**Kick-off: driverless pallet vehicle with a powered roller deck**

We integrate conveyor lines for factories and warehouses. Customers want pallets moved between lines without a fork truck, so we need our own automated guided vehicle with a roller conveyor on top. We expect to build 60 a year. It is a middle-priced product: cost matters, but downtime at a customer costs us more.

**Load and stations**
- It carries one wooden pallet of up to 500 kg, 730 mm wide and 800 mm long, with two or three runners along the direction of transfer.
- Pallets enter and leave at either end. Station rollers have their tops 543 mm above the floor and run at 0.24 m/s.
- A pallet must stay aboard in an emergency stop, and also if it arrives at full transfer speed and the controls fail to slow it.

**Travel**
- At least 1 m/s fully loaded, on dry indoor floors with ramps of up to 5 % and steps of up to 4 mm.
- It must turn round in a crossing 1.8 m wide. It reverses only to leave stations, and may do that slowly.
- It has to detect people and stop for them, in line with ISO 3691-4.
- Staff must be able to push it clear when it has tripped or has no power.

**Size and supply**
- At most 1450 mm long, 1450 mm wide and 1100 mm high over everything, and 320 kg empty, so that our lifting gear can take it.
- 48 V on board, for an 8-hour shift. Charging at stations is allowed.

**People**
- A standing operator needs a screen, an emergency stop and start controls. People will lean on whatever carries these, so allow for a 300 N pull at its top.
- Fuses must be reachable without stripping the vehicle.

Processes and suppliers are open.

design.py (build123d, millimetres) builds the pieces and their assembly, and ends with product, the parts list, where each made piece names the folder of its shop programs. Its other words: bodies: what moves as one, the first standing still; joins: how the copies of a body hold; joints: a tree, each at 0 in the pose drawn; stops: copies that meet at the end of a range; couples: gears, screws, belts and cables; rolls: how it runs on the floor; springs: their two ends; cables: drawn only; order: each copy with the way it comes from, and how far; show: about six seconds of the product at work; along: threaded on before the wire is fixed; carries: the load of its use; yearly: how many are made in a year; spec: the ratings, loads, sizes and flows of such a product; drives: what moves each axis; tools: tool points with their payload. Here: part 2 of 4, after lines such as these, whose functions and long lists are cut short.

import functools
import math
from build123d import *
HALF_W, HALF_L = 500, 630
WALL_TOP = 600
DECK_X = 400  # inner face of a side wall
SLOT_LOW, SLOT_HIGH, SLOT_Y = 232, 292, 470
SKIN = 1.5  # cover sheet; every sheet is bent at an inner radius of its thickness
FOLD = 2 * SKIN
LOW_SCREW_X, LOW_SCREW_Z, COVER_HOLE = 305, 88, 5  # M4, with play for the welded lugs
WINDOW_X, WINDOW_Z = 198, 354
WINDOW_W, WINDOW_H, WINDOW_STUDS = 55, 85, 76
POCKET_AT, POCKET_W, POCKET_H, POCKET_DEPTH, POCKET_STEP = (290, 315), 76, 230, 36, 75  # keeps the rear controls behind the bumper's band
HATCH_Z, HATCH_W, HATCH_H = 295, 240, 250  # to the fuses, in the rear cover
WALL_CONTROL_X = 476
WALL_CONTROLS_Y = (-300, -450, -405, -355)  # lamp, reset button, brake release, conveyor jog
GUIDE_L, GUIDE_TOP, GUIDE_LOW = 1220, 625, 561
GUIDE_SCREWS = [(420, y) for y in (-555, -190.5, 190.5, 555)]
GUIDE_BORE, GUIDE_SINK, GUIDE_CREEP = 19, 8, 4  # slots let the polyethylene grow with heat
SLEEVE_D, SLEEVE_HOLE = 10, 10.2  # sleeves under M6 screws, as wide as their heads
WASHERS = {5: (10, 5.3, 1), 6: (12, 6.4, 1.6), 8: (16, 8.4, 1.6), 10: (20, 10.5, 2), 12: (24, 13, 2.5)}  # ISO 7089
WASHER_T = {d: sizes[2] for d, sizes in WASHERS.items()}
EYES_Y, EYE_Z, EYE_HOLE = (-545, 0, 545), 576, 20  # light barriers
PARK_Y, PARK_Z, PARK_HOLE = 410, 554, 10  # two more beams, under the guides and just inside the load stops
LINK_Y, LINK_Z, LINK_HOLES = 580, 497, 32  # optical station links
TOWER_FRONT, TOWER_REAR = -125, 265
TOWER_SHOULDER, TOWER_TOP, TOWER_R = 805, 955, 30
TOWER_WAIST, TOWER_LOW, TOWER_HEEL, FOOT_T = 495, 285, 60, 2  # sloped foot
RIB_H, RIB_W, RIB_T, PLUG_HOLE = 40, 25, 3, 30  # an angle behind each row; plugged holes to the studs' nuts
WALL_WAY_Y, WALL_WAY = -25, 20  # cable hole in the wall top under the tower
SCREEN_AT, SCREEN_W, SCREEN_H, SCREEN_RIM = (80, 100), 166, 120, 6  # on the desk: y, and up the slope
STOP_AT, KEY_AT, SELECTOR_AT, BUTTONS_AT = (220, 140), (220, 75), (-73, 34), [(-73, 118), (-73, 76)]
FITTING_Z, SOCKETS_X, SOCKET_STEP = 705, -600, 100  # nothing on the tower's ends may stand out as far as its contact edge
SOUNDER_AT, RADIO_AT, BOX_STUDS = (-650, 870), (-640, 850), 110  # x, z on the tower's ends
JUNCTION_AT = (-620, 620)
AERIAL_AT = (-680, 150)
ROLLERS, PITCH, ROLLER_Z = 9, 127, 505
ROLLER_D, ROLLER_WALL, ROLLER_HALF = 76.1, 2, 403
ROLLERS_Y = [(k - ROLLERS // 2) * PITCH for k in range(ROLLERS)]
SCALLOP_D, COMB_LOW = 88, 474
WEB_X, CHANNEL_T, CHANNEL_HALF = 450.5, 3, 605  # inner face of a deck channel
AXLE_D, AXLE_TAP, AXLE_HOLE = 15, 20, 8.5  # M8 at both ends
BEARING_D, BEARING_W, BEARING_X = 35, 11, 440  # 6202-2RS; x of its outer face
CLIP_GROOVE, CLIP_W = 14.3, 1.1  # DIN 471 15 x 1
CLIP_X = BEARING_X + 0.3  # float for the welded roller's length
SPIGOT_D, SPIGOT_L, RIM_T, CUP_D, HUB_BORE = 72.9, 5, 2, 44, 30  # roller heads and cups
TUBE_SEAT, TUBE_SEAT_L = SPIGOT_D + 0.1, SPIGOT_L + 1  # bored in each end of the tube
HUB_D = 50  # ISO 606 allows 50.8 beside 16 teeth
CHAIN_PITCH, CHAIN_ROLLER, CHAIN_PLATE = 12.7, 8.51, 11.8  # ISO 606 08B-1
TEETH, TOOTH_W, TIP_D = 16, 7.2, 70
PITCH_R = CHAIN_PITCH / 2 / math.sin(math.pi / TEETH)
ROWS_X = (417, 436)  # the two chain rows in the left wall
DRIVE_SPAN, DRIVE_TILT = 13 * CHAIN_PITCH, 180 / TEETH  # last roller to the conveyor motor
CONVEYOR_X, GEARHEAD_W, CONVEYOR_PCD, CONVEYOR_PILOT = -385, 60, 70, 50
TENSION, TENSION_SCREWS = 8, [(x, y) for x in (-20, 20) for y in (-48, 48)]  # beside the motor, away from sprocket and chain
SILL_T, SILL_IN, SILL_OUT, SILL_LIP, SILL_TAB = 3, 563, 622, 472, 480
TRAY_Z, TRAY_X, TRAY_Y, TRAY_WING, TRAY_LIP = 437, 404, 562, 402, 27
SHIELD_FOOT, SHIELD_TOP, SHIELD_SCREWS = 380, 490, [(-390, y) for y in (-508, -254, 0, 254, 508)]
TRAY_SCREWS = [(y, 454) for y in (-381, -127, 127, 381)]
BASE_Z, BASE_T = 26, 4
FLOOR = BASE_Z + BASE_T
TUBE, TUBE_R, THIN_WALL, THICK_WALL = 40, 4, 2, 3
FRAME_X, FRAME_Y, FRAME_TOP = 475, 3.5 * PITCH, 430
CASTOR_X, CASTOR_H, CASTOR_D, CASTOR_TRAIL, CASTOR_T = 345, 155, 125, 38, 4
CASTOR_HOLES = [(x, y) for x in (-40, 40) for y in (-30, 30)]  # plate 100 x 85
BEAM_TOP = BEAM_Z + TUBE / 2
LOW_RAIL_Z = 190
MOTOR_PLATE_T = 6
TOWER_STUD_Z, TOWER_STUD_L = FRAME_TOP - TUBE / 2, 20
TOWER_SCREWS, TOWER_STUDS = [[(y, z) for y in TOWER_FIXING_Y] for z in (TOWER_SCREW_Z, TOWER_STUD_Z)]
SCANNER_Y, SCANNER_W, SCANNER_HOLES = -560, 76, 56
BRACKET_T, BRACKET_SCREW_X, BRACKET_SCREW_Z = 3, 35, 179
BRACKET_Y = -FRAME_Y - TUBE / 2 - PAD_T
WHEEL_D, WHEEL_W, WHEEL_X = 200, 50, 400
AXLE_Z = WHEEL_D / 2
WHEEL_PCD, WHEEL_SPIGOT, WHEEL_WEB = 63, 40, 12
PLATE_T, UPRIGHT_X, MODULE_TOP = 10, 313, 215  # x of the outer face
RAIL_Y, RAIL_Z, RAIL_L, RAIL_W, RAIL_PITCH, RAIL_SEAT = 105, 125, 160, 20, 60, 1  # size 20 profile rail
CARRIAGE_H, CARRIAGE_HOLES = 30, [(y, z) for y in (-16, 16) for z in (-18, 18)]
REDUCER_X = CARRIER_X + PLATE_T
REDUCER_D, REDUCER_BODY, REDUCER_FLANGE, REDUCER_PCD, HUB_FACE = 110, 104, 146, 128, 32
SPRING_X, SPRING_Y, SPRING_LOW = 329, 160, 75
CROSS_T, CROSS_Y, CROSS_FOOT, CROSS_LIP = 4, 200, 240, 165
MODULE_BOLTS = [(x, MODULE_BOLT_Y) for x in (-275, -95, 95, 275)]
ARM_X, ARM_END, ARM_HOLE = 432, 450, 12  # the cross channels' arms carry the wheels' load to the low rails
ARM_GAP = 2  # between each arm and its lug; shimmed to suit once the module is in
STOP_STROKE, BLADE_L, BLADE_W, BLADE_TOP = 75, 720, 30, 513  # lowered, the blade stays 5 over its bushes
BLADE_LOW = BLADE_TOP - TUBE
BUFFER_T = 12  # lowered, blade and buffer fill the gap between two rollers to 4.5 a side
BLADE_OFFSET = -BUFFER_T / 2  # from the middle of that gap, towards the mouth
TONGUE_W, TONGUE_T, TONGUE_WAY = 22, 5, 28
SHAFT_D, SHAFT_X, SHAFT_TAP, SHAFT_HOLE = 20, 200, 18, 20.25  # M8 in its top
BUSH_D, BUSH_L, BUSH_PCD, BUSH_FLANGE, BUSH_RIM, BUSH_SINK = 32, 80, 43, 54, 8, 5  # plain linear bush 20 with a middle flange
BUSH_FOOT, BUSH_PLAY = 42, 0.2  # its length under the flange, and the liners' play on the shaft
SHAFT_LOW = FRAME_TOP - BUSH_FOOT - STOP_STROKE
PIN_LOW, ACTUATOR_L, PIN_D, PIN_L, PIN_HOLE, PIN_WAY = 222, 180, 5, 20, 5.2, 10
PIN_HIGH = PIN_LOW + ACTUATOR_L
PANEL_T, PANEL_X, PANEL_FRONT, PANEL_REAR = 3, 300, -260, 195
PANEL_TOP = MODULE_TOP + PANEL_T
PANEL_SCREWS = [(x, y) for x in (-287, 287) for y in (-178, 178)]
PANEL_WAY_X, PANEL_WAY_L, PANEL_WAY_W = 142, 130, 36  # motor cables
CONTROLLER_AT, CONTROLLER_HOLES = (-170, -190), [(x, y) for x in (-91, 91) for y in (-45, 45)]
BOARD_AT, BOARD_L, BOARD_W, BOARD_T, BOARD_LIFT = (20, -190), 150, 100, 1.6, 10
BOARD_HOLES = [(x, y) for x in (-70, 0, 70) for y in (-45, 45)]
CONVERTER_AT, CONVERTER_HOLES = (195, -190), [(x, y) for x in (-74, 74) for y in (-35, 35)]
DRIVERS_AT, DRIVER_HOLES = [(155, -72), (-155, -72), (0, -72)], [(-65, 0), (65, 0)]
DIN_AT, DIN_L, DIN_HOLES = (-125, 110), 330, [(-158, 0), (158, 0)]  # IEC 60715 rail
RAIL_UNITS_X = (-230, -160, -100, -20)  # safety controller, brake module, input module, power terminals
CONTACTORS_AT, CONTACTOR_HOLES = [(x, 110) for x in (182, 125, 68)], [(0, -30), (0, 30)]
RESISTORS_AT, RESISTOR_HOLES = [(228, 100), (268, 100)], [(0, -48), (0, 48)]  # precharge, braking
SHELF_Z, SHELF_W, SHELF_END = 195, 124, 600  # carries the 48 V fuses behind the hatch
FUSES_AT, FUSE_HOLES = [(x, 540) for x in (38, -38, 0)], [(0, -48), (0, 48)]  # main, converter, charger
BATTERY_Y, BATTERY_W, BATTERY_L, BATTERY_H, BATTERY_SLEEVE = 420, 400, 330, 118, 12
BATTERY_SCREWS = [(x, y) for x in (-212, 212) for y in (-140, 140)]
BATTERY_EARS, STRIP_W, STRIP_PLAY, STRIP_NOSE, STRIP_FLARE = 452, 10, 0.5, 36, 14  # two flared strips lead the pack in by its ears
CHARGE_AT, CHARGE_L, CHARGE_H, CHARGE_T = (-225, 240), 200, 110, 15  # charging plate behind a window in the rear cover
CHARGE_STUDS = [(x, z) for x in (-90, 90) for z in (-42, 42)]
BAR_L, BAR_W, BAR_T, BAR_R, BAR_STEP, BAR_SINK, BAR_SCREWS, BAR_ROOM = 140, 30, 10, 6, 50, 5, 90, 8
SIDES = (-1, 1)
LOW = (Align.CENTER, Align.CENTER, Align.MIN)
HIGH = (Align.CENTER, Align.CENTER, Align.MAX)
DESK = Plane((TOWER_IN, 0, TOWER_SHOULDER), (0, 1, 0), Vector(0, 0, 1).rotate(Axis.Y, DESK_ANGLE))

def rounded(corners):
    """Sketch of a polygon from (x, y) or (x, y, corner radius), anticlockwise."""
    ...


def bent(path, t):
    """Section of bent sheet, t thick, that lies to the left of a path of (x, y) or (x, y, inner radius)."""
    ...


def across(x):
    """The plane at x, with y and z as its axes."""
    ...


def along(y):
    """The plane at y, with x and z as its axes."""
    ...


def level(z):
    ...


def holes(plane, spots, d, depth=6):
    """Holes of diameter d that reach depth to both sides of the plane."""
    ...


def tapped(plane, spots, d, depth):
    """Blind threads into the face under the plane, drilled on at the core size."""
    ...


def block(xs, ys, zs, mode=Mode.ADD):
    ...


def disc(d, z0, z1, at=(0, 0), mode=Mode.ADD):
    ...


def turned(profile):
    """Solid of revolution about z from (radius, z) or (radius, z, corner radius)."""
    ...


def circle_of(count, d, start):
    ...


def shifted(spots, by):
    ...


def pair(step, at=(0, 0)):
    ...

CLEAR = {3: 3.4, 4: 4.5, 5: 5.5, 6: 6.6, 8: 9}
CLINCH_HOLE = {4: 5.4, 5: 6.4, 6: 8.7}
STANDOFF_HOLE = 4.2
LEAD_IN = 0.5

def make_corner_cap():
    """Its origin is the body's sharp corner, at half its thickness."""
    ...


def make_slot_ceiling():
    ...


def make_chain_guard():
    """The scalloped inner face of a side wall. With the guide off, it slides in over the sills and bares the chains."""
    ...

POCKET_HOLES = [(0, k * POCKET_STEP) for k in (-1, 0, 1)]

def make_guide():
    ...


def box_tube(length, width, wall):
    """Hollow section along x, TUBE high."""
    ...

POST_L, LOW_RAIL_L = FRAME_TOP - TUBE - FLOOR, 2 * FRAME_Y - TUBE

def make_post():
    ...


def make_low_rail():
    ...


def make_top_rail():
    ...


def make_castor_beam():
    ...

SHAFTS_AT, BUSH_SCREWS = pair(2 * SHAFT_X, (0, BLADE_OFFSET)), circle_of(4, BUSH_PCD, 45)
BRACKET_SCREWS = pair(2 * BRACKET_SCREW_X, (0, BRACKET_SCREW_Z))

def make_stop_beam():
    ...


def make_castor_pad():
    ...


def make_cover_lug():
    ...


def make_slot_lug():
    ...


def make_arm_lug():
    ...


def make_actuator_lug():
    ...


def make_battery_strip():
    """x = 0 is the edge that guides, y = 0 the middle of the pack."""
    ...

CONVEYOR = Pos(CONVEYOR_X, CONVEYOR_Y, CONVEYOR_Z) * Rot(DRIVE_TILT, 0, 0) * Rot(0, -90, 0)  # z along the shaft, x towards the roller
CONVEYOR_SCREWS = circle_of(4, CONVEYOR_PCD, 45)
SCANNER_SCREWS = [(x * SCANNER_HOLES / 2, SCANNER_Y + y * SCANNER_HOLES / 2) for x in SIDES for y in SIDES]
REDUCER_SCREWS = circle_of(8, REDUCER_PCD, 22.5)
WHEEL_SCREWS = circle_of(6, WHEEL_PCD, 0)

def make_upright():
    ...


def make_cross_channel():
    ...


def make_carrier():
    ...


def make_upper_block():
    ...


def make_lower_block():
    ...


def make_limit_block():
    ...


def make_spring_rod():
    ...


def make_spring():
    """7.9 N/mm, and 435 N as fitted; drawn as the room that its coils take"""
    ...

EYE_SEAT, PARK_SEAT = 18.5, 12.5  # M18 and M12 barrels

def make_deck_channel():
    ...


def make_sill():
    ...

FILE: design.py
def make_tray():
    with BuildPart() as tray:
        with BuildSketch(Plane.XZ):
            add(bent([(-WEB_X, TRAY_Z + TRAY_LIP), (-WEB_X, TRAY_Z), (WEB_X, TRAY_Z), (WEB_X, TRAY_Z + TRAY_LIP)], SKIN))
        extrude(amount=TRAY_WING, both=True)
        with BuildSketch(Plane.YZ):
            add(bent([(TRAY_Y, TRAY_Z - 20), (TRAY_Y, TRAY_Z + SKIN), (-TRAY_Y, TRAY_Z + SKIN), (-TRAY_Y, TRAY_Z - 20)], SKIN))
        extrude(amount=TRAY_X, both=True)
        holes(Plane.YZ, TRAY_SCREWS, CLINCH_HOLE[5], WEB_X)
        holes(level(TRAY_Z), [(s * x, y) for s in SIDES for x, y in SHIELD_SCREWS], CLINCH_HOLE[5])
        holes(level(TRAY_Z), [(0, s * FRAME_Y) for s in SIDES], TONGUE_WAY)
        holes(level(TRAY_Z), [(x, s * (FRAME_Y - y)) for s in SIDES for x, y in SHAFTS_AT], BUSH_FLANGE + 6)
    return tray.part


def make_chain_shield():
    """Keeps fingers out of a side wall and from the chains: its scallops close round the rollers from below."""
    with BuildPart() as shield:
        with BuildSketch(Plane.XZ):
            add(bent([(-TRAY_X, SHIELD_TOP), (-TRAY_X, TRAY_Z + SKIN), (-SHIELD_FOOT, TRAY_Z + SKIN)], SKIN))
        extrude(amount=TRAY_Y - FOLD, both=True)
        block((-TRAY_X, SKIN - TRAY_X), (-SILL_IN - SILL_T, SILL_IN + SILL_T), (TRAY_Z + 2 * FOLD, SHIELD_TOP))
        holes(across(-TRAY_X), [(y, ROLLER_Z) for y in ROLLERS_Y], SCALLOP_D)
        holes(level(TRAY_Z), SHIELD_SCREWS, CLEAR[5])
    return shield.part


def make_roller_tube():
    with BuildPart() as tube:
        disc(ROLLER_D, -ROLLER_HALF, ROLLER_HALF)
        disc(ROLLER_D - 2 * ROLLER_WALL, -ROLLER_HALF, ROLLER_HALF, mode=Mode.SUBTRACT)
        for s in SIDES:
            disc(TUBE_SEAT, s * ROLLER_HALF, s * (ROLLER_HALF - TUBE_SEAT_L), mode=Mode.SUBTRACT)
    return tube.part


HUB_L = BEARING_X - ROLLER_HALF
SEAT_D, RIM_D = BEARING_D - 0.01, 76  # seat M7, plugged for plating
TOOTH_EASE, TOOTH_RELIEF = 1, 4  # the teeth narrow to their tips
ROWS_Z = [x - ROLLER_HALF for x in ROWS_X]


def hub_profile(outside):
    """A roller's end, with z = 0 at the tube's end: spigot, rim, the given outside, bearing seat and bore."""
    return [(HUB_BORE / 2, -SPIGOT_L), (SPIGOT_D / 2 - LEAD_IN, -SPIGOT_L), (SPIGOT_D / 2, LEAD_IN - SPIGOT_L), (SPIGOT_D / 2, 0), (RIM_D / 2, 0), (RIM_D / 2, RIM_T),
            *outside, (SEAT_D / 2 + LEAD_IN, HUB_L), (SEAT_D / 2, HUB_L - LEAD_IN), (SEAT_D / 2, HUB_L - BEARING_W), (HUB_BORE / 2, HUB_L - BEARING_W)]


def tooth_row(z, hub):
    """Section of a sprocket's rim about z, from the hub and back to it."""
    near, far, tip = z - TOOTH_W / 2, z + TOOTH_W / 2, TIP_D / 2
    return [(hub / 2, near), (tip - TOOTH_RELIEF, near), (tip, near + TOOTH_EASE), (tip, far - TOOTH_EASE), (tip - TOOTH_RELIEF, far), (hub / 2, far)]


SEAT_R, FLANK_R, SEAT_ANGLE, FLANK_ANGLE = 4.3, 18.4, 65, 16  # tooth form of ISO 606


def gap_side():
    """Half a tooth gap on +x: the seat's floor, the flank's foot, middle and end, and the flank's centre."""
    out = lambda angle: Vector(-1, 0).rotate(Axis.Z, -angle)
    seat = Vector(PITCH_R, 0)
    centre = seat + out(SEAT_ANGLE) * (SEAT_R + FLANK_R)
    return [seat + out(0) * SEAT_R, *[centre - out(SEAT_ANGLE - k * FLANK_ANGLE / 2) * FLANK_R for k in range(3)], centre]


def tooth_gaps(start=0):
    floor, foot, middle, end, _ = gap_side()
    other = lambda p: (p.X, -p.Y)
    with BuildSketch() as gap:
        with BuildLine():
            ThreePointArc(foot, floor, other(foot))
            ThreePointArc(other(foot), other(middle), other(end))
            Polyline(other(end), (TIP_D / 2 + 2, 0), end)
            ThreePointArc(end, middle, foot)
        make_face()
    with BuildSketch() as gaps, PolarLocations(0, TEETH, start):
        add(gap.sketch)
    return gaps.sketch


def make_roller_head():
    inner, outer = [tooth_row(z, HUB_D) for z in ROWS_Z]
    with BuildPart() as head:
        add(turned(hub_profile([(HUB_D / 2, RIM_T), *inner, *outer, (HUB_D / 2, HUB_L)])))
        with BuildSketch(level(ROWS_Z[0] - TOOTH_W / 2)):
            add(tooth_gaps())
        extrude(amount=HUB_L, mode=Mode.SUBTRACT)
    return head.part


def make_roller_cup():
    return turned(hub_profile([(CUP_D / 2, RIM_T), (CUP_D / 2, HUB_L - LEAD_IN), (CUP_D / 2 - LEAD_IN, HUB_L)]))


def make_axle():
    r = AXLE_D / 2
    end = [(r, CLIP_X), (CLIP_GROOVE / 2, CLIP_X), (CLIP_GROOVE / 2, CLIP_X + CLIP_W), (r, CLIP_X + CLIP_W),
           (r, WEB_X - LEAD_IN), (r - LEAD_IN, WEB_X), (0, WEB_X)]
    with BuildPart() as axle:
        add(turned([(radius, -z) for radius, z in reversed(end)] + end))
        for s in SIDES:
            tapped(Plane((0, 0, s * WEB_X), z_dir=(0, 0, s)), [(0, 0)], 8, AXLE_TAP)
    return axle.part


# ---------------------------------------------------------------- Load stops

def make_stop_blade():
    with BuildPart() as blade:
        add(box_tube(BLADE_L, BLADE_W, THIN_WALL))
        holes(level(-TUBE / 2), pair(2 * SHAFT_X), SHAFT_HOLE)
        holes(level(TUBE / 2), pair(2 * SHAFT_X), CLEAR[8])
    return blade.part


def make_stop_tongue():
    """Its origin is the actuator's upper pin."""
    w, top = TONGUE_W / 2, BLADE_LOW - PIN_HIGH
    with BuildPart() as tongue:
        with BuildSketch(Plane.XZ):
            add(rounded([(-w, -w, 6), (w, -w, 6), (w, top), (-w, top)]))
            Circle(PIN_HOLE / 2, mode=Mode.SUBTRACT)
        extrude(amount=TONGUE_T / 2, both=True)
    return tongue.part


def make_stop_buffer():
    with BuildPart() as buffer:
        Box(BLADE_L, BUFFER_T, TUBE)
    return buffer.part


SHAFT_L, SHAFT_CHAMFER = BLADE_TOP - THIN_WALL - SHAFT_LOW, 1


def make_stop_shaft():
    with BuildPart() as shaft:
        Cylinder(SHAFT_D / 2, SHAFT_L, align=LOW)
        chamfer(shaft.edges().filter_by(GeomType.CIRCLE), SHAFT_CHAMFER)
        tapped(level(SHAFT_L), [(0, 0)], 8, SHAFT_TAP)
    return shaft.part


# ---------------------------------------------------------------- Electrics made in house

UNIT_SCREWS = {"controller": shifted(CONTROLLER_HOLES, CONTROLLER_AT), "converter": shifted(CONVERTER_HOLES, CONVERTER_AT),
               "drivers": [spot for place in DRIVERS_AT for spot in shifted(DRIVER_HOLES, place)],
               "contactors": [spot for place in CONTACTORS_AT for spot in shifted(CONTACTOR_HOLES, place)],
               "resistors": [spot for place in RESISTORS_AT for spot in shifted(RESISTOR_HOLES, place)]}
UNIT_SPOTS = [spot for spots in UNIT_SCREWS.values() for spot in spots]
DIN_SPOTS, BOARD_SPOTS = shifted(DIN_HOLES, DIN_AT), shifted(BOARD_HOLES, BOARD_AT)


def make_electrics_plate():
    with BuildPart() as plate:
        with BuildSketch():
            with Locations((0, (PANEL_FRONT + PANEL_REAR) / 2)):
                RectangleRounded(2 * PANEL_X, PANEL_REAR - PANEL_FRONT, 10)
            with Locations(*pair(2 * PANEL_WAY_X)):
                SlotOverall(PANEL_WAY_L, PANEL_WAY_W, mode=Mode.SUBTRACT)
        extrude(amount=PANEL_T)
        holes(Plane.XY, PANEL_SCREWS, COVER_HOLE)
        holes(Plane.XY, UNIT_SPOTS + DIN_SPOTS, CLINCH_HOLE[4])
        holes(Plane.XY, BOARD_SPOTS, STANDOFF_HOLE)
    return plate.part


BOARD_R, BOARD_HOLE = 3, 3.2


def make_interface_board():
    with BuildPart() as board:
        with BuildSketch():
            RectangleRounded(BOARD_L, BOARD_W, BOARD_R)
        extrude(amount=BOARD_T)
        holes(Plane.XY, BOARD_HOLES, BOARD_HOLE)
    return board.part


BARS_AT = [(0, s * BAR_STEP / 2) for s in SIDES]
BAR_SPOTS = [spot for place in BARS_AT for spot in pair(BAR_SCREWS, place)]
BAR_PLAY, CHARGE_R = 0.2, 8


def make_charge_insulator():
    with BuildPart() as insulator:
        with BuildSketch():
            RectangleRounded(CHARGE_L, CHARGE_H, CHARGE_R)
        extrude(amount=CHARGE_T)
        with BuildSketch(level(CHARGE_T)), Locations(*BARS_AT):
            RectangleRounded(BAR_L + 2 * BAR_PLAY, BAR_W + 2 * BAR_PLAY, BAR_R + BAR_PLAY)
        extrude(amount=-BAR_SINK, mode=Mode.SUBTRACT)
        holes(Plane.XY, BAR_SPOTS, SLEEVE_HOLE, CHARGE_T)
        holes(Plane.XY, CHARGE_STUDS, CLEAR[5], CHARGE_T)
    return insulator.part


BAR_BEVEL = 2  # lead-in for the charger's brushes


def make_charge_bar():
    with BuildPart() as bar:
        with BuildSketch():
            RectangleRounded(BAR_L, BAR_W, BAR_R)
        extrude(amount=BAR_T)
        chamfer(bar.edges().group_by(Axis.Z)[-1], BAR_BEVEL)
        holes(Plane.XY, pair(BAR_SCREWS), 6, BAR_T)
    return bar.part


# ---------------------------------------------------------------- Standard parts

KEY = {3: 2.5, 4: 3, 5: 4, 6: 5, 8: 6, 10: 8}
CAP_HEAD = {3: 5.5, 4: 7, 5: 8.5, 6: 10, 8: 13, 10: 16}
BUTTON_HEAD = {4: (7.6, 2.2, 2.5), 5: (9.5, 2.75, 3), 8: (14, 4.4, 5)}  # diameter, height, key
NUT = {4: (7, 3.2), 5: (8, 4.7), 6: (10, 5.2), 8: (13, 6.8), 12: (18, 10.8)}  # across flats, height


def hexagon(flats, z0, z1, mode=Mode.ADD):
    with BuildSketch() as outline:
        RegularPolygon(flats / 2, 6, major_radius=False)
    extrude(outline.sketch.moved(Pos(0, 0, z0)), amount=z1 - z0, mode=mode)


def slab(length, width, radius, z0, z1, at=(0, 0), mode=Mode.ADD):
    with BuildSketch() as outline:
        RectangleRounded(length, width, radius)
    extrude(outline.sketch.moved(Pos(*at, z0)), amount=z1 - z0, mode=mode)


def ring(outer, inner, z0, z1):
    return turned([(inner / 2, z0), (outer / 2, z0), (outer / 2, z1), (inner / 2, z1)])


def screw(d, length, head, key, depth):
    with BuildPart() as part:
        add(turned([(0, -length), (0.4 * d, -length), (d / 2, 0.1 * d - length), *head]))
        hexagon(key, head[-1][1] - depth, head[-1][1], Mode.SUBTRACT)
    return part.part


@functools.cache
def make_cap_screw(d, length):  # ISO 4762
    r = CAP_HEAD[d] / 2
    return screw(d, length, [(d / 2, 0), (r, 0), (r, 0.9 * d), (r - 0.1 * d, d), (0, d)], KEY[d], 0.55 * d)


@functools.cache
def make_button_screw(d, length):  # ISO 7380
    across_head, height, key = BUTTON_HEAD[d]
    r = across_head / 2
    return screw(d, length, [(d / 2, 0), (r, 0), (r, 0.15 * height), (0.75 * r, 0.8 * height, 0.4 * d), (0.4 * r, height), (0, height)], key, 0.6 * height)


@functools.cache
def make_hexagon_bolt(d, length):  # ISO 4017
    with BuildPart() as bolt:
        add(turned([(0, -length), (0.4 * d, -length), (d / 2, 0.1 * d - length), (d / 2, 0), (0, 0)]))
        hexagon(NUT[d][0], 0, 0.7 * d)
    return bolt.part


def make_set_screw(d, length):  # ISO 4026
    return screw(d, length, [(d / 2, 0), (0, 0)], d / 2, 0.5 * d)


@functools.cache
def make_nut(d, locking=False):  # ISO 4032, or ISO 7040 with its nylon ring
    flats, height = NUT[d]
    with BuildPart() as nut:
        hexagon(flats, 0, height)
        if locking:
            with Locations((0, 0, height)):
                Cone(0.47 * flats, 0.4 * flats, 0.3 * d, align=LOW)
        disc(d, 0, 2 * height, mode=Mode.SUBTRACT)
    return nut.part


@functools.cache
def make_washer(d):  # ISO 7089
    outer, bore, t = WASHERS[d]
    return ring(outer, bore, 0, t)


@functools.cache
def make_clinch_nut(d):
    body, height = {4: (7.9, 2), 5: (8.7, 2), 6: (11, 4)}[d]
    return turned([(d / 2, -0.9), (CLINCH_HOLE[d] / 2, -0.9), (CLINCH_HOLE[d] / 2, 0), (body / 2, 0), (body / 2, height), (d / 2, height)])


@functools.cache
def make_stud(d, length):  # press-in stud
    return turned([(0, 0), (d / 2, 0), (d / 2, length - 0.12 * d), (0.38 * d, length), (0, length)])


def make_weld_stud():  # ISO 13918 PT M6
    return turned([(0, 0), (3.75, 0), (3.75, 1), (2.7, 1), (2.7, 2), (3, 2), (3, TOWER_STUD_L - 0.6), (2.4, TOWER_STUD_L), (0, TOWER_STUD_L)])


def make_hole_plug():
    """z = 0 is the panel's face; six fingers wedge behind it."""
    r = PLUG_HOLE / 2
    with BuildPart() as plug:
        add(turned([(0, 0), (r - 1.4, 0), (r - 1.4, -10.1), (r - 0.55, -10.1), (r + 0.5, -3.8), (r - 0.05, -FOOT_T), (r - 0.05, 0), (r + 2.5, 0), (r + 2.5, 1.5, 1), (0, 1.5)]))
        with Locations((0, 0, -0.8)), PolarLocations(r, 6):
            Box(r, 2.6, 10, align=HIGH, mode=Mode.SUBTRACT)
    return plug.part


def make_board_standoff():
    return ring(STANDOFF_HOLE, 3, 0, BOARD_LIFT)


SPACER_L, SPACER_STUD = HALF_W - SKIN - WEB_X - CHANNEL_T, 8
STUD_SPACER_L = HALF_W - SKIN - FRAME_X - TUBE / 2


def make_tower_spacer():
    with BuildPart() as spacer:
        hexagon(10, 0, SPACER_L)
        disc(6, -SPACER_STUD, 0)
        disc(6, SPACER_L - 16, SPACER_L, mode=Mode.SUBTRACT)
    return spacer.part


def make_spring_pin():  # ISO 8752 5 x 20
    end = PIN_L / 2
    with BuildPart() as pin:
        add(turned([(1.5, -end), (2.2, -end), (PIN_D / 2, 1 - end), (PIN_D / 2, end - 1), (2.2, end), (1.5, end)]))
        block((0, PIN_D), (-0.4, 0.4), (-end, end), Mode.SUBTRACT)
    return pin.part


def make_circlip():  # DIN 471 15 x 1
    with BuildPart() as clip:
        with BuildSketch():
            with Locations((0, 0.4)):
                Circle(CLIP_GROOVE / 2 + 1.8)
            with Locations((0, -8.3)):
                RectangleRounded(10.1, 4.4, 1.5)
            Circle(CLIP_GROOVE / 2, mode=Mode.SUBTRACT)
            Rectangle(3.3, AXLE_D, align=(Align.CENTER, Align.MAX), mode=Mode.SUBTRACT)
            with Locations(*pair(6.7, (0, -8.4))):
                Circle(0.85, mode=Mode.SUBTRACT)
        extrude(amount=1)
    return clip.part


def make_bearing_inner():
    return ring(21.4, AXLE_D, 0, BEARING_W)


def make_bearing_outer():
    return ring(BEARING_D, 21.6, 0, BEARING_W)


GROMMETS = {12: (6, 16, 2), 20: (15, 25, 2), 40: (30, 48, 2.2)}  # by their hole: bore, flange, and its thickness


@functools.cache
def make_grommet(hole, sheet):
    bore, flange, t = GROMMETS[hole]
    half = [(hole / 2, 0), (flange / 2, 0, 0.4 * t), (flange / 2, t, 0.4 * t), (bore / 2, t, 0.2 * t)]
    return turned([(r, -sheet - z, *corner) for r, z, *corner in reversed(half)] + half)


@functools.cache
def make_large_washer():  # ISO 7093 M6
    return ring(18, 6.4, 0, WASHER_T[6])


def make_sleeve(length, d=SLEEVE_D):
    """It takes a screw's preload off the piece round it."""
    return ring(d, 6.4, 0, length)


def make_stud_spacer():
    return ring(16, 8.4, 0, STUD_SPACER_L)


def make_arm_shim():
    return ring(24, 10.5, 0, ARM_GAP)


# ---------------------------------------------------------------- Running gear, bought

def make_castor_plate():
    """Plate with its upper ball race and king pin; z = 0 is its seat."""
    with BuildPart() as plate:
        slab(100, 85, 7.5, -CASTOR_T, 0)
        holes(Plane.XY, CASTOR_HOLES, CLEAR[8])
        add(turned([(0, -20), (6, -20), (9, -17.2), (6, -17.2), (6, -8.3), (29.5, -8.3), (23, -CASTOR_T), (0, -CASTOR_T)]))
    return plate.part


CASTOR_AXLE = Plane((0, CASTOR_TRAIL, CASTOR_D / 2 - CASTOR_H), (0, 1, 0), (1, 0, 0))


def make_castor_fork():
    with BuildPart() as fork:
        with BuildSketch(Plane.XZ):
            add(bent([(26, -CASTOR_H), (26, -14), (-26, -14), (-26, -CASTOR_H)], CASTOR_T))
        extrude(amount=CASTOR_D, both=True)
        with BuildSketch(Plane.YZ):
            axle = CASTOR_D / 2 - CASTOR_H
            add(rounded([(-32, -14), (-32, -25), (CASTOR_TRAIL - 4, axle - 15, 10), (CASTOR_TRAIL + 16, axle - 12, 10), (32, -14)]))
        extrude(amount=CASTOR_D, both=True, mode=Mode.INTERSECT)
        add(turned([(0, -14), (32, -14), (29.5, -8.5), (0, -8.5)]))  # lower ball race
        disc(12.2, -20, 0, mode=Mode.SUBTRACT)
        with Locations(CASTOR_AXLE):
            Cylinder(5, 52)
        with BuildSketch(CASTOR_AXLE.offset(26), CASTOR_AXLE.offset(-32.5)):  # axle bolt's head and nut
            RegularPolygon(8, 6, major_radius=False)
        extrude(amount=6.5)
    return fork.part


def make_castor_wheel():
    """It turns about z."""
    r = CASTOR_D / 2
    half = [(5.1, 21.8), (11, 21.8), (11, 7.5), (41, 7.5), (41, 20), (r, 20, 6)]
    return turned([(p[0], -p[1], *p[2:]) for p in half] + half[::-1])


def rail_section(play):
    w, waist = RAIL_W / 2 + play, 7.3 + play
    half = [(w, -play), (w, 7.9), (waist, 10.1), (waist, 11.9), (w, 14), (w, 17.5 + play)]
    return rounded(half + [(-y, z) for y, z in reversed(half)])


def make_profile_rail():
    """It runs along x and stands on z = 0."""
    with BuildPart() as rail:
        with BuildSketch(Plane.YZ):
            add(rail_section(0))
        extrude(amount=RAIL_L / 2, both=True)
        with Locations((0, 0, 17.5)), GridLocations(RAIL_PITCH, 1, 3, 1):
            CounterBoreHole(3, 4.75, 8.5)
    return rail.part


def make_carriage():
    with BuildPart() as carriage:
        block((-25.25, 25.25), (-22, 22), (4.6, CARRIAGE_H))
        block((-38.75, 38.75), (-21.3, 21.3), (4.6, CARRIAGE_H - 1.3))  # end caps
        with BuildSketch(Plane.YZ):
            add(rail_section(0.15))
        extrude(amount=RAIL_L, both=True, mode=Mode.SUBTRACT)
        holes(level(CARRIAGE_H), [(z, y) for y, z in CARRIAGE_HOLES], 5)
    return carriage.part


# The travel gear motor: z runs out along its axis from the flange's seat, and -x is up.
TRAVEL_PLUGS = {"power": -170, "brake": -219, "encoder": -250}
PLUG_R = 52


def side_plug(z, d):
    with Locations(Plane((0, 0, z), z_dir=(-1, 0, 0)).offset(24)):
        Cylinder(d / 2, PLUG_R - 24, align=LOW)


def make_travel_reducer():
    r, body, flange = REDUCER_D / 2, REDUCER_BODY / 2, REDUCER_FLANGE / 2
    with BuildPart() as housing:
        add(turned([(18, -92), (50, -92), (50, -76), (body, -70), (body, -PLATE_T - 3), (r, -PLATE_T), (r, 0), (flange, 0), (flange, 10), (r, 10), (r, 27), (r - 1, 28), (48, 28), (48, -66), (18, -66)]))
        holes(level(5), REDUCER_SCREWS, CLEAR[8])
    return housing.part


def make_output_bearing():
    return ring(96, 76.2, 0, 14)


def make_output_seal():
    return turned([(37.8, 0), (39, 0), (40.2, 5), (47, 5), (47, 0), (48.25, 0), (48.25, 6), (39, 6)])


def make_travel_output():
    """Planet carrier and output flange."""
    with BuildPart() as output:
        add(turned([(10, -62), (45, -62), (45, -26.2), (38, -26.2), (38, 28.5), (40, 28.5), (40, HUB_FACE), (WHEEL_SPIGOT / 2, HUB_FACE),
                    (WHEEL_SPIGOT / 2, HUB_FACE + 5), (WHEEL_SPIGOT / 2 - 1, HUB_FACE + 6), (0, HUB_FACE + 6), (0, -38), (10, -38)]))
        holes(level(HUB_FACE), WHEEL_SCREWS, 8, 18)
    return output.part


def make_travel_motor():
    with BuildPart() as motor:
        slab(80, 80, 12, -200, -92)
        disc(70, -186, -106, mode=Mode.SUBTRACT)
        disc(19.2, -200, -92, mode=Mode.SUBTRACT)
        with Locations(*circle_of(4, 100, 45)), Locations((0, 0, -200)):  # reliefs for its flange screws
            Cylinder(12, 98, align=LOW, mode=Mode.SUBTRACT)
        with Locations(Plane((0, 0, TRAVEL_PLUGS["power"]), z_dir=(-1, 0, 0)).offset(38)):
            Cylinder(10, PLUG_R - 38, align=LOW)
    return motor.part


def make_travel_stator():
    return turned([(22, -176), (25, -176), (25, -184), (33, -184), (33, -176), (35, -176), (35, -116), (33, -116), (33, -108), (25, -108), (25, -116), (22, -116)])


def make_travel_rotor():
    """Magnets, shaft and sun pinion."""
    return turned([(0, -254), (4, -254), (4, -238), (9.5, -238), (9.5, -176), (21.5, -176), (21.5, -116), (9.5, -116), (9.5, -40), (0, -40)])


def make_travel_brake():
    with BuildPart() as brake:
        add(ring(76, 19.2, -238, -200))
        side_plug(TRAVEL_PLUGS["brake"], 12)
    return brake.part


def make_travel_encoder():
    with BuildPart() as encoder:
        add(turned([(0, -262), (32, -262, 4), (32, -238), (10, -238), (10, -255), (0, -255)]))
        side_plug(TRAVEL_PLUGS["encoder"], 15)
    return encoder.part


WHEEL_IN = WHEEL_X - WHEEL_W / 2 - REDUCER_X
TYRE_IN = 170


def make_wheel_hub():
    a, b, web = WHEEL_IN, WHEEL_IN + WHEEL_W, HUB_FACE + WHEEL_WEB
    bore = WHEEL_SPIGOT / 2 + 0.03
    with BuildPart() as hub:
        add(turned([(bore + 1, HUB_FACE), (77, HUB_FACE, 4), (77, a), (TYRE_IN / 2, a), (TYRE_IN / 2, b), (77, b), (77, web, 6), (bore, web), (bore, HUB_FACE + 1)]))
        holes(level(web), WHEEL_SCREWS, CLEAR[8], WHEEL_WEB)
    return hub.part


def make_tyre():
    a, b = WHEEL_IN, WHEEL_IN + WHEEL_W
    return turned([(TYRE_IN / 2, a), (WHEEL_D / 2, a, 5), (WHEEL_D / 2, b, 5), (TYRE_IN / 2, b)])


# ---------------------------------------------------------------- Conveyor drive and stops, bought

SPROCKET_Z = ROWS_X[0] + CONVEYOR_X
MOTOR_SHAFT, KEY_W, KEY_L, KEY_Z, SET_SCREW_Z = 14, 5, 20, 24, 20
KEY_TOP = MOTOR_SHAFT / 2 + 2
CONVEYOR_END = -212
CONVEYOR_PLUGS = pair(28)


def make_conveyor_gearhead():
    with BuildPart() as head:
        slab(GEARHEAD_W, GEARHEAD_W, 5, -14, 0)
        disc(GEARHEAD_W, -85, -14)
        disc(CONVEYOR_PILOT, 0, 3)
        disc(46, -75, -18, mode=Mode.SUBTRACT)
        disc(17.2, -85, 3, mode=Mode.SUBTRACT)
        holes(Plane.XY, CONVEYOR_SCREWS, 5, 12)
    return head.part


def make_key():  # DIN 6885 A 5 x 5 x 20
    with BuildPart() as key:
        with BuildSketch(across(KEY_TOP)), Locations((0, KEY_Z)):
            SlotOverall(KEY_L, KEY_W, rotation=90)
        extrude(amount=-KEY_W)
    return key.part


def make_conveyor_shaft():
    r = MOTOR_SHAFT / 2
    with BuildPart() as shaft:
        add(turned([(6, -72), (22, -72), (22, -18.2), (8.5, -18.2), (8.5, 12), (r, 12), (r, 36.5), (r - 0.5, 37), (0, 37), (0, -55), (6, -55)]))
        add(make_key(), mode=Mode.SUBTRACT)
    return shaft.part


def make_conveyor_motor():
    with BuildPart() as motor:
        slab(60, 60, 9, -170, -85)
        disc(57, CONVEYOR_END + 10, -170)  # brake and Hall sensors
        disc(32, -160, -95, mode=Mode.SUBTRACT)
        disc(11.2, -195, -85, mode=Mode.SUBTRACT)
        for spot in CONVEYOR_PLUGS:
            disc(15, CONVEYOR_END, CONVEYOR_END + 10, spot)
    return motor.part


def make_conveyor_rotor():
    return turned([(0, -194), (5.5, -194), (5.5, -155), (15.5, -155), (15.5, -100), (5.5, -100), (5.5, -56), (0, -56)])


def make_motor_sprocket():
    bore, hub = MOTOR_SHAFT / 2, 45
    with BuildPart() as sprocket:
        add(turned([(bore, 12), (hub / 2, 12), *tooth_row(SPROCKET_Z, hub), (bore, SPROCKET_Z + TOOTH_W / 2)]))
        with BuildSketch(level(SPROCKET_Z)):
            add(tooth_gaps(DRIVE_TILT))
        extrude(amount=TOOTH_W, both=True, mode=Mode.SUBTRACT)
        block((0, KEY_TOP + 0.3), (-KEY_W / 2, KEY_W / 2), (0, 40), Mode.SUBTRACT)
        with Locations(across(0)), Locations((0, SET_SCREW_Z)):
            Cylinder(3, hub, align=LOW, mode=Mode.SUBTRACT)
    return sprocket.part

def make_chain(span, phase=0):
    """A closed loop round sprockets at the origin and at x = span; phase is where the first pin lies, in pitches."""
    run, wrap = round(span / CHAIN_PITCH), TEETH // 2
    half = [Vector(s * CHAIN_PITCH, PITCH_R) if s <= run else Vector(span, 0) + Vector(0, PITCH_R).rotate(Axis.Z, -(s - run) * 360 / TEETH)
            for s in (k + phase for k in range(run + wrap))]
    pins = half + [Vector(span, 0) - p for p in half]
    links = [Location((p + q) / 2, (0, 0, math.degrees(math.atan2(q.Y - p.Y, q.X - p.X)))) for p, q in zip(pins, pins[1:] + pins[:1])]
    with BuildPart() as chain:
        with BuildSketch(level(3.9), level(-7.2)):  # link plates
            with Locations(*pins):
                Circle(CHAIN_PLATE / 2)
            with Locations(*links):
                Rectangle(CHAIN_PITCH, 8)
        extrude(amount=3.3)
        with Locations(*pins):
            Cylinder(CHAIN_ROLLER / 2, 7.8)
    return chain.part


def make_stop_bush():
    """z = 0 is the flange's seat."""
    bore, r, flange, foot, top = (SHAFT_D + BUSH_PLAY) / 2, BUSH_D / 2, BUSH_FLANGE / 2, -BUSH_FOOT, BUSH_L - BUSH_FOOT
    with BuildPart() as bush:
        add(turned([(bore, foot), (r - 1, foot), (r, foot + 1), (r, 0), (flange, 0), (flange, BUSH_RIM), (r, BUSH_RIM), (r, top), (bore + 1, top), (bore, top - 1)]))
        with Locations(level(BUSH_RIM)), Locations(*BUSH_SCREWS):
            CounterBoreHole(CLEAR[5] / 2, 4.5, BUSH_SINK, BUSH_RIM)
    return bush.part


EYE_FLATS, ACTUATOR_LEADS = 18, [(-38, 20, 31), (-20, 20, 31)]  # motor, end switches
HOUSING_SLOT, ROD_SLOT = 6.4, 6.15  # the actuator's forks


def fork_eye(place, slot):
    """Flats, slot and pin hole of an actuator's eye; the pin lies along the place's y."""
    with Locations(place):
        for s in SIDES:
            block((-12, 12), (s * EYE_FLATS / 2, s * 12), (-13, 13), Mode.SUBTRACT)
        block((-12, 12), (-slot / 2, slot / 2), (-13, 13), Mode.SUBTRACT)
        holes(Plane.XZ, [(0, 0)], PIN_D, 12)


def make_actuator_housing():
    """Its origin is the lower pin, which lies across the upper one."""
    with BuildPart() as housing:
        disc(20, -10, 16)
        fork_eye(Rot(0, 0, 90), HOUSING_SLOT)
        slab(80, 40, 16, 16, 46, (-19, 0))  # gearbox
        disc(38, 46, 104, (-38, 0))  # motor
        disc(33, 46, ACTUATOR_L - 20)
        disc(20.1, 48, ACTUATOR_L, mode=Mode.SUBTRACT)
    return housing.part


def make_actuator_rod():
    with BuildPart() as rod:
        disc(20, 48, ACTUATOR_L + 10)
        fork_eye(Pos(0, 0, ACTUATOR_L), ROD_SLOT)
    return rod.part


# ---------------------------------------------------------------- Electrics, bought

def grid(columns, rows, step, row_step):
    return [((i - (columns - 1) / 2) * step, (j - (rows - 1) / 2) * row_step) for j in range(rows) for i in range(columns)]


EAR = 3
# Where each unit takes its leads: spots on its top, and their height.
PLUGS = {"controller": (grid(5, 2, 30, 50), 62), "converter": (grid(4, 1, 22, 0), 46), "driver": (grid(4, 2, 27, 44), 44),
         "contactor": ([(-12, 6), (12, 6), (0, -15)], 70), "fuse": ([(0, 25), (0, -25)], 38), "resistor": ([(0, 30), (0, -30)], 32), "safety": (grid(5, 3, 16, 30), 92),
         "brakes": (grid(2, 2, 20, 40), 54), "inputs": (grid(5, 4, 13, 24), 50), "power": (grid(4, 2, 20, 40), 54), "battery": ([(150, -140), (110, -140), (-100, -140)], BATTERY_H + 10),
         "junction": (grid(6, 3, 14, 18), 36), "box": (grid(4, 1, 20, 0), 36)}


def plugs(unit, d, z0):
    spots, top = PLUGS[unit]
    with Locations(level(z0)), Locations(*spots):
        Cylinder(d / 2, top - z0, align=LOW)


def make_controller():
    with BuildPart() as unit:
        slab(195.5, 125.5, 6, 0, EAR)
        slab(165, 125.5, 8, EAR, 44.5)
        with Locations(level(44.5)), Locations(*[(0, y) for y in (-54, -46, -8, 0, 8, 46, 54)]):  # cooling ribs
            Box(150, 4, 4, mode=Mode.SUBTRACT)
        plugs("controller", 15, 44.5)
        holes(Plane.XY, CONTROLLER_HOLES, CLEAR[4])
    return unit.part


def make_converter():
    with BuildPart() as unit:
        slab(159, 97, 3, 0, EAR)
        slab(134, 97, 2, EAR, 38)
        with Locations(level(38)), GridLocations(10, 56, 12, 2):  # vents
            Box(4, 26, 3, mode=Mode.SUBTRACT)
        plugs("converter", 9, 38)
        holes(Plane.XY, CONVERTER_HOLES, CLEAR[4])
    return unit.part


def make_driver():
    with BuildPart() as unit:
        slab(142, 86, 3, 0, EAR)
        slab(116, 86, 2, EAR, 34)
        with Locations(level(10)), GridLocations(9, 1, 12, 1):  # heat sink
            Box(5, 86, 10, mode=Mode.SUBTRACT)
        with Locations(level(34)), Locations(*PLUGS["driver"][0]):
            Box(22, 12, PLUGS["driver"][1] - 34, align=LOW)
        holes(Plane.XY, DRIVER_HOLES, CLEAR[4])
    return unit.part


def make_contactor():
    with BuildPart() as unit:
        slab(28, 72, 8, 0, EAR)
        add(turned([(0, 0), (23, 0), (23, 58, 3), (0, 58)]))
        plugs("contactor", 9, 58)
        holes(Plane.XY, CONTACTOR_HOLES, CLEAR[4])
    return unit.part


def make_fuse_holder():
    with BuildPart() as unit:
        slab(32, 108, 5, 0, EAR)
        slab(32, 80, 5, EAR, 24)
        slab(18, 30, 2, 24, 34)  # fuse link
        plugs("fuse", 12, 24)
        holes(Plane.XY, FUSE_HOLES, CLEAR[4])
    return unit.part


def make_resistor():
    with BuildPart() as unit:
        slab(32, 108, 3, 0, EAR)
        slab(26, 80, 2, EAR, 24)
        with Locations(level(14)), GridLocations(26, 1, 2, 1):  # cooling grooves
            Box(8, 80, 8, mode=Mode.SUBTRACT)
        plugs("resistor", 6, 24)
        holes(Plane.XY, RESISTOR_HOLES, CLEAR[4])
    return unit.part


DIN_W, DIN_H = 35, 7.5


def make_din_rail():
    half = [(13.5, 0), (13.5, DIN_H - 1), (DIN_W / 2, DIN_H - 1), (DIN_W / 2, DIN_H), (12.5, DIN_H), (12.5, 1)]
    with BuildPart() as rail:
        with BuildSketch(Plane.YZ):
            add(rounded(half + [(-y, z) for y, z in reversed(half)]))
        extrude(amount=DIN_L / 2, both=True)
        holes(Plane.XY, DIN_HOLES, CLEAR[4])
    return rail.part


def make_rail_unit(unit, width, length):
    """A housing whose sprung feet clip over the mounting rail."""
    top, grip = PLUGS[unit][1] - 6, DIN_W / 2
    with BuildPart() as housing:
        slab(width, length, 2, DIN_H, top)
        for s in SIDES:
            block((-width / 2, width / 2), (s * grip, s * (grip + 1.5)), (4, DIN_H))
            block((-width / 2, width / 2), (s * (grip - 0.6), s * grip), (5, DIN_H - 1))
        plugs(unit, 9, top)
    return housing.part


def make_battery():
    """Its flared front slots slide under two screws that stay in the base; the rear screws clamp it."""
    front, rear, slot = -BATTERY_L / 2, BATTERY_L / 2, BATTERY_SLEEVE + 2
    with BuildPart() as pack:
        slab(BATTERY_EARS, BATTERY_L, 2, 0, EAR)
        slab(BATTERY_W, BATTERY_L, 6, EAR, BATTERY_H)
        plugs("battery", 16, BATTERY_H)
        with BuildSketch(level(BATTERY_H / 2)), Locations(*pair(BATTERY_W / 2, (0, rear))):  # a handle for each hand
            RectangleRounded(136, 76, 18)
            RectangleRounded(120, 60, 10, mode=Mode.SUBTRACT)
        extrude(amount=8, both=True)
        holes(Plane.XY, [(x, y) for x, y in BATTERY_SCREWS if y > 0], CLEAR[6])
        with BuildSketch():
            for x, y in BATTERY_SCREWS:
                if y < 0:
                    add(rounded([(x - 11, front), (x + 11, front), (x + slot / 2, front + 12), (x + slot / 2, y + 8, 6), (x - slot / 2, y + 8, 6), (x - slot / 2, front + 12)]))
        extrude(amount=EAR, mode=Mode.SUBTRACT)
    return pack.part


def make_wall_box(unit):
    """Sounder, radio or terminal box in the tower, on two studs."""
    with BuildPart() as box:
        slab(BOX_STUDS + 14, 20, 4, 0, EAR)
        slab(90, 56, 4, 0, 30)
        plugs(unit, 9, 30)
        holes(Plane.XY, pair(BOX_STUDS), CLEAR[4])
    return box.part


SCANNER_H, SCANNER_PLUGS = 34, [(27, 14), (-27, 14)]


def make_scanner():
    with BuildPart() as scanner:
        slab(SCANNER_W, SCANNER_W, 6, 0, SCANNER_H)
        with Locations(along(SCANNER_W / 2)), Locations(*SCANNER_PLUGS):
            Cylinder(7, 12, align=HIGH)
        holes(Plane.XY, shifted(SCANNER_SCREWS, (0, -SCANNER_Y)), 5, 10)
    return scanner.part


def make_scanner_hood():
    top = SLOT_HIGH - BEAM_TOP - 4
    return turned([(0, SCANNER_H), (32, SCANNER_H), (32, SCANNER_H + 5), (23, SCANNER_H + 9), (28, top - 7), (29, top - 7), (29, top, 2), (0, top)])


SENSOR_DEPTH, SENSOR_PLUG = 30, (0, -25)


def make_depth_sensor():
    """z = 0 is the cover's outer face."""
    with BuildPart() as sensor:
        slab(WINDOW_W, WINDOW_H, 2, 6 - SENSOR_DEPTH, 1)
        slab(WINDOW_STUDS + 14, 20, 3, -SKIN - EAR, -SKIN)
        slab(WINDOW_W - 10, WINDOW_H - 10, 2, 0, 1, mode=Mode.SUBTRACT)
        slab(18, 58, 3, -2, 0, mode=Mode.SUBTRACT)
        disc(12, -SENSOR_DEPTH, 6 - SENSOR_DEPTH, SENSOR_PLUG)
        holes(Plane.XY, pair(WINDOW_STUDS), CLEAR[4])
    return sensor.part


def make_sensor_glass():
    with BuildPart() as glass:
        slab(18, 58, 3, -2, 0.4)
    return glass.part


EYE_NOSE, EYE_TAIL = -44, 13  # from the web's outer face


def make_light_barrier():
    return turned([(0, EYE_NOSE + 1), (7, EYE_NOSE + 1), (7, EYE_NOSE), (9, EYE_NOSE), (9, EYE_TAIL - 3), (5, EYE_TAIL), (0, EYE_TAIL)])


PARK_NOSE, PARK_TAIL = -9, 21  # from the web's outer face


def make_parking_sensor():
    return turned([(0, PARK_NOSE + 0.5), (4.5, PARK_NOSE + 0.5), (4.5, PARK_NOSE), (6, PARK_NOSE), (6, PARK_TAIL - 3), (4, PARK_TAIL), (0, PARK_TAIL)])


def make_barrier_nut(d, flats):
    with BuildPart() as nut:
        hexagon(flats, 0, 4)
        disc(d, 0, 4, mode=Mode.SUBTRACT)
    return nut.part


def make_reflector():
    """Its spigot centres it in the web's hole."""
    spigot = PARK_SEAT / 2 - 0.1
    return turned([(0, -2), (spigot, -2), (spigot, 0), (10, 0), (10, 4, 1), (0, 4)])


def make_station_link():
    with BuildPart() as link:
        slab(LINK_HOLES + 10, 28, 2, 0, 10)
        block((-10, 10), (13, 14), (2, 8), Mode.SUBTRACT)  # its window looks out of the mouth
        holes(Plane.XY, pair(LINK_HOLES), 3, 8)
    return link.part


# Panel controls: z = 0 is the panel's front; each is held by its base, which screws onto the barrel.
BARREL, BARREL_L, CONTROL_DEPTH = 22, 14, 46


def control(front):
    return turned([(0, -BARREL_L), (BARREL / 2, -BARREL_L), (BARREL / 2, 0), *front])


def make_control_base():
    with BuildPart() as base:
        disc(30, -18, -SKIN)
        slab(30, 30, 3, -CONTROL_DEPTH, -18)
        disc(BARREL, -BARREL_L - 1, 0, mode=Mode.SUBTRACT)
    return base.part


ISOLATOR_STUDS = pair(24)


def make_isolator_base():
    with BuildPart() as base:
        slab(50, 50, 8, 12 - CONTROL_DEPTH, -SKIN)
        disc(BARREL, -BARREL_L - 1, 0, mode=Mode.SUBTRACT)
        for spot in ISOLATOR_STUDS:
            disc(8, -CONTROL_DEPTH, 12 - CONTROL_DEPTH, spot)
    return base.part


def make_stop_button():
    return control([(14.75, 0), (14.75, 11), (9, 11), (9, 20), (20, 20), (20, 35, 3), (12, 39, 20), (0, 39)])


def make_push_button():
    return control([(14.5, 0), (14.5, 9, 2), (11.5, 9), (11.5, 8), (11, 8), (11, 12, 1), (0, 12)])


def make_selector():
    with BuildPart() as selector:
        add(control([(14.5, 0), (14.5, 9, 2), (0, 9)]))
        slab(7, 28, 3, 9, 24)
    return selector.part


def make_socket():
    with BuildPart() as socket:
        add(control([(12, 0), (12, 8, 1.5), (0, 8)]))  # with its dust cap
        slab(27, 27, 3, 0, 2.5)
    return socket.part


def make_lamp():
    return control([(23, 0), (23, 42, 20), (0, 42)])


def make_aerial():
    return control([(22, 0), (20, 15, 5), (0, 15)])


def make_isolator():
    with BuildPart() as isolator:
        add(control([(24, 0), (24, 8, 2), (0, 8)]))
        slab(12, 54, 5, 8, 26)
    return isolator.part


SCREEN_DEPTH, SCREEN_PLUGS = 36, pair(50, (0, -20))


def make_screen_case():
    with BuildPart() as case:
        slab(SCREEN_W, SCREEN_H, 4, 0, 5)
        slab(SCREEN_W - 2 * SCREEN_RIM - 1, SCREEN_H - 2 * SCREEN_RIM - 1, 2, 6 - SCREEN_DEPTH, 0)
        slab(SCREEN_W - 44, SCREEN_H - 36, 1, 3, 5, mode=Mode.SUBTRACT)
        for spot in SCREEN_PLUGS:
            disc(14, -SCREEN_DEPTH, 6 - SCREEN_DEPTH, spot)
    return case.part


def make_screen_glass():
    with BuildPart() as glass:
        slab(SCREEN_W - 44, SCREEN_H - 36, 1, 3, 4.5)
    return glass.part


def make_screen_clamp():
    with BuildPart() as clamp:
        slab(SCREEN_W, SCREEN_H, 4, -SKIN - 8, -SKIN)
        slab(SCREEN_W - 2 * SCREEN_RIM - 1, SCREEN_H - 2 * SCREEN_RIM - 1, 2, -SKIN - 8, -SKIN, mode=Mode.SUBTRACT)
    return clamp.part


# ---------------------------------------------------------------- Places
# Of two like units the first is the right or the front one; the second is the first turned half round.

HERE = Location()
BOTH = (HERE, Rot(0, 0, 180))
ENDS = (HERE, Rot(180, 0, 0))
RIGHT, LEFT, REAR, FRONT, UP, DOWN = [1, 0, 0], [-1, 0, 0], [0, 1, 0], [0, -1, 0], [0, 0, 1], [0, 0, -1]


def twice(*places):
    return [turn * place for turn in BOTH for place in places]


def on(frame, spots, z=0, over=False):
    """Places at spots of a plane or place, z above it; over turns them to face the other way."""
    base = frame.location if isinstance(frame, Plane) else frame
    return [base * Pos(u, v, z) * ENDS[over] for u, v in spots]


def each(frames, spots=((0, 0),), z=0, over=False):
    return [place for frame in frames for place in on(frame, spots, z, over)]


CASTORS = [Pos(x * CASTOR_X, y * FRAME_Y, CASTOR_H) for y in SIDES for x in (1, -1)]
POSTS = twice(*[Pos(FRAME_X, s * FRAME_Y, FLOOR + POST_L / 2) * Rot(0, -90, 0) for s in SIDES])
FRAME_Z = FRAME_TOP - TUBE / 2
BOLTS = twice(*on(level(BASE_Z), MODULE_BOLTS, over=True))
ARMS = twice(*on(along(CROSS_Y), pair(2 * ARM_X, (0, LOW_RAIL_Z)), CROSS_T))
RAILS = twice(*[Pos(UPRIGHT_X - RAIL_SEAT, s * RAIL_Y, RAIL_Z) * Rot(0, 90, 0) for s in SIDES])
SPRINGS = twice(*[Pos(SPRING_X, s * SPRING_Y, SPRING_LOW) for s in SIDES])
TRAVELS = twice(Pos(REDUCER_X, 0, AXLE_Z) * Rot(0, 90, 0))
ROLLS = [Pos(0, y, ROLLER_Z) * Rot(0, -90, 0) for y in ROLLERS_Y]
ROLL_ENDS = [roll * end for roll in ROLLS for end in ENDS]
CHAINS = [across(-ROWS_X[k % 2]).location * Pos(y, ROLLER_Z) for k, y in enumerate(ROLLERS_Y)]
WEB_OUT = WEB_X + CHANNEL_T
EYES = twice(*on(across(WEB_OUT), [(y, EYE_Z) for y in EYES_Y]))
PARKS = on(across(WEB_OUT), pair(2 * PARK_Y, (0, PARK_Z)))
LINKS = twice(*[place * Rot(0, 0, -90 * s) for s, place in zip(SIDES, on(across(DECK_X), pair(2 * LINK_Y, (0, LINK_Z)), over=True))])
GUIDE_SEATS, GUIDE_GRIP = twice(*on(level(WALL_TOP), GUIDE_SCREWS)), GUIDE_TOP - GUIDE_SINK - WALL_TOP
STOPS = twice(Pos(0, -FRAME_Y, 0))
BUSHES = each(STOPS, SHAFTS_AT, FRAME_TOP)
BLADES = each(STOPS, [(0, BLADE_OFFSET)], BLADE_TOP - TUBE / 2)
ACTUATORS = each(STOPS, z=PIN_LOW)
TENSION_SEATS = on(CONVEYOR, TENSION_SCREWS, -MOTOR_PLATE_T, True)
FACES = twice(along(-HALF_L).location)
SENSORS = each(FACES, pair(2 * WINDOW_X, (0, WINDOW_Z)))
SENSOR_STUDS = each(SENSORS, pair(WINDOW_STUDS), over=True)
CHARGER, = on(along(HALF_L), [CHARGE_AT], SKIN + CHARGE_T, True)
CHARGER_SEATS = on(CHARGER, CHARGE_STUDS, over=True)
HATCH, = on(along(HALF_L), [(0, HATCH_Z)], over=True)
STUD_FEET = on(across(-FRAME_X - TUBE / 2), TOWER_STUDS, over=True)
TOWER_SEATS = on(across(-HALF_W), TOWER_SCREWS + TOWER_STUDS, -FOOT_T - RIB_T, True)
BRACKET_SEATS = on(along(BRACKET_Y), BRACKET_SCREWS, BRACKET_T)
SCANNER = Pos(0, SCANNER_Y, BEAM_TOP)
PANEL = Pos(0, 0, PANEL_TOP)
BOARD = Pos(*BOARD_AT, MODULE_TOP + BOARD_LIFT)
BATTERY = Pos(0, BATTERY_Y, FLOOR)
BATTERY_SEATS, BATTERY_GRIP = on(BATTERY, sorted(BATTERY_SCREWS, key=lambda spot: spot[1])), EAR + 1  # the front pair first
BATTERY_HEADS = each(BATTERY_SEATS[:2], z=BATTERY_GRIP) + each(BATTERY_SEATS[2:], z=EAR)
CONTROLLER, CONVERTER, PRECHARGE, BRAKING = on(PANEL, [CONTROLLER_AT, CONVERTER_AT, *RESISTORS_AT])
MAIN_FUSE, CONVERTER_FUSE, CHARGE_FUSE = on(level(SHELF_Z), FUSES_AT)
DRIVERS, CONTACTORS = on(PANEL, DRIVERS_AT), on(PANEL, CONTACTORS_AT)
SAFETY, BRAKES, INPUTS, POWER = on(PANEL, [(x, DIN_AT[1]) for x in RAIL_UNITS_X])
SCREEN, DESK_STOP, DESK_KEY, TOWER_SELECTOR, *DESK_BUTTONS = on(DESK, [SCREEN_AT, STOP_AT, KEY_AT, SELECTOR_AT, *BUTTONS_AT])
SOCKETS = on(along(TOWER_FRONT), [(SOCKETS_X + k * SOCKET_STEP, FITTING_Z) for k in SIDES])
LAMP, RESET, RELEASE, JOG, WALL_GROMMET = on(level(WALL_TOP), [(-WALL_CONTROL_X, y) for y in (*WALL_CONTROLS_Y, WALL_WAY_Y)])
POCKET, = on(along(HALF_L), [POCKET_AT], POCKET_DEPTH, True)
BACK_STOP, MAIN_SWITCH, CHARGE_SOCKET = on(POCKET, POCKET_HOLES)
AERIAL = Pos(*AERIAL_AT, TOWER_TOP)
SOUNDER, = on(along(TOWER_FRONT + SKIN), [SOUNDER_AT], over=True)
RADIO, JUNCTION = on(along(TOWER_REAR - SKIN), [RADIO_AT, JUNCTION_AT])
BOX_STUDS_AT = each([SOUNDER, RADIO, JUNCTION], pair(BOX_STUDS), -SKIN)
CONTROLS = {"Stop button": [DESK_STOP, BACK_STOP], "Key switch": [DESK_KEY], "Start button": DESK_BUTTONS, "Selector": [TOWER_SELECTOR, RELEASE, JOG],
            "Service socket": SOCKETS, "Lamp": [LAMP], "Reset button": [RESET], "Isolator": [MAIN_SWITCH], "Charge socket": [CHARGE_SOCKET], "Aerial": [AERIAL]}

if __name__ == "__main__":
    post, low_rail, top_rail, castor_beam, stop_beam = make_post(), make_low_rail(), make_top_rail(), make_castor_beam(), make_stop_beam()
    pad, strip, cover_lug, slot_lug, arm_lug, actuator_lug = make_castor_pad(), make_battery_strip(), make_cover_lug(), make_slot_lug(), make_arm_lug(), make_actuator_lug()
    castor_plate, castor_fork, castor_wheel = make_castor_plate(), make_castor_fork(), make_castor_wheel()
    upright, cross_channel, rail, carriage, carrier = make_upright(), make_cross_channel(), make_profile_rail(), make_carriage(), make_carrier()
    upper_block, lower_block, limit_block, rod, spring = make_upper_block(), make_lower_block(), make_limit_block(), make_spring_rod(), make_spring()
    reducer, output, output_bearing, output_seal = make_travel_reducer(), make_travel_output(), make_output_bearing(), make_output_seal()
    motor, stator, rotor, brake, encoder = make_travel_motor(), make_travel_stator(), make_travel_rotor(), make_travel_brake(), make_travel_encoder()
    hub, tyre, channel, sill, shield = make_wheel_hub(), make_tyre(), make_deck_channel(), make_sill(), make_chain_shield()
    tube, head, cup, axle, chain = make_roller_tube(), make_roller_head(), make_roller_cup(), make_axle(), make_chain(PITCH)
    inner_ring, outer_ring, circlip, barrier, barrier_nut = make_bearing_inner(), make_bearing_outer(), make_circlip(), make_light_barrier(), make_barrier_nut(18, 24)
    parking_sensor, parking_nut, reflector, tongue, buffer = make_parking_sensor(), make_barrier_nut(12, 17), make_reflector(), make_stop_tongue(), make_stop_buffer()
    bush, shaft, blade, actuator, push_rod, pin = make_stop_bush(), make_stop_shaft(), make_stop_blade(), make_actuator_housing(), make_actuator_rod(), make_spring_pin()
    cap, ceiling, guard, guide, link, spacer = make_corner_cap(), make_slot_ceiling(), make_chain_guard(), make_guide(), make_station_link(), make_tower_spacer()
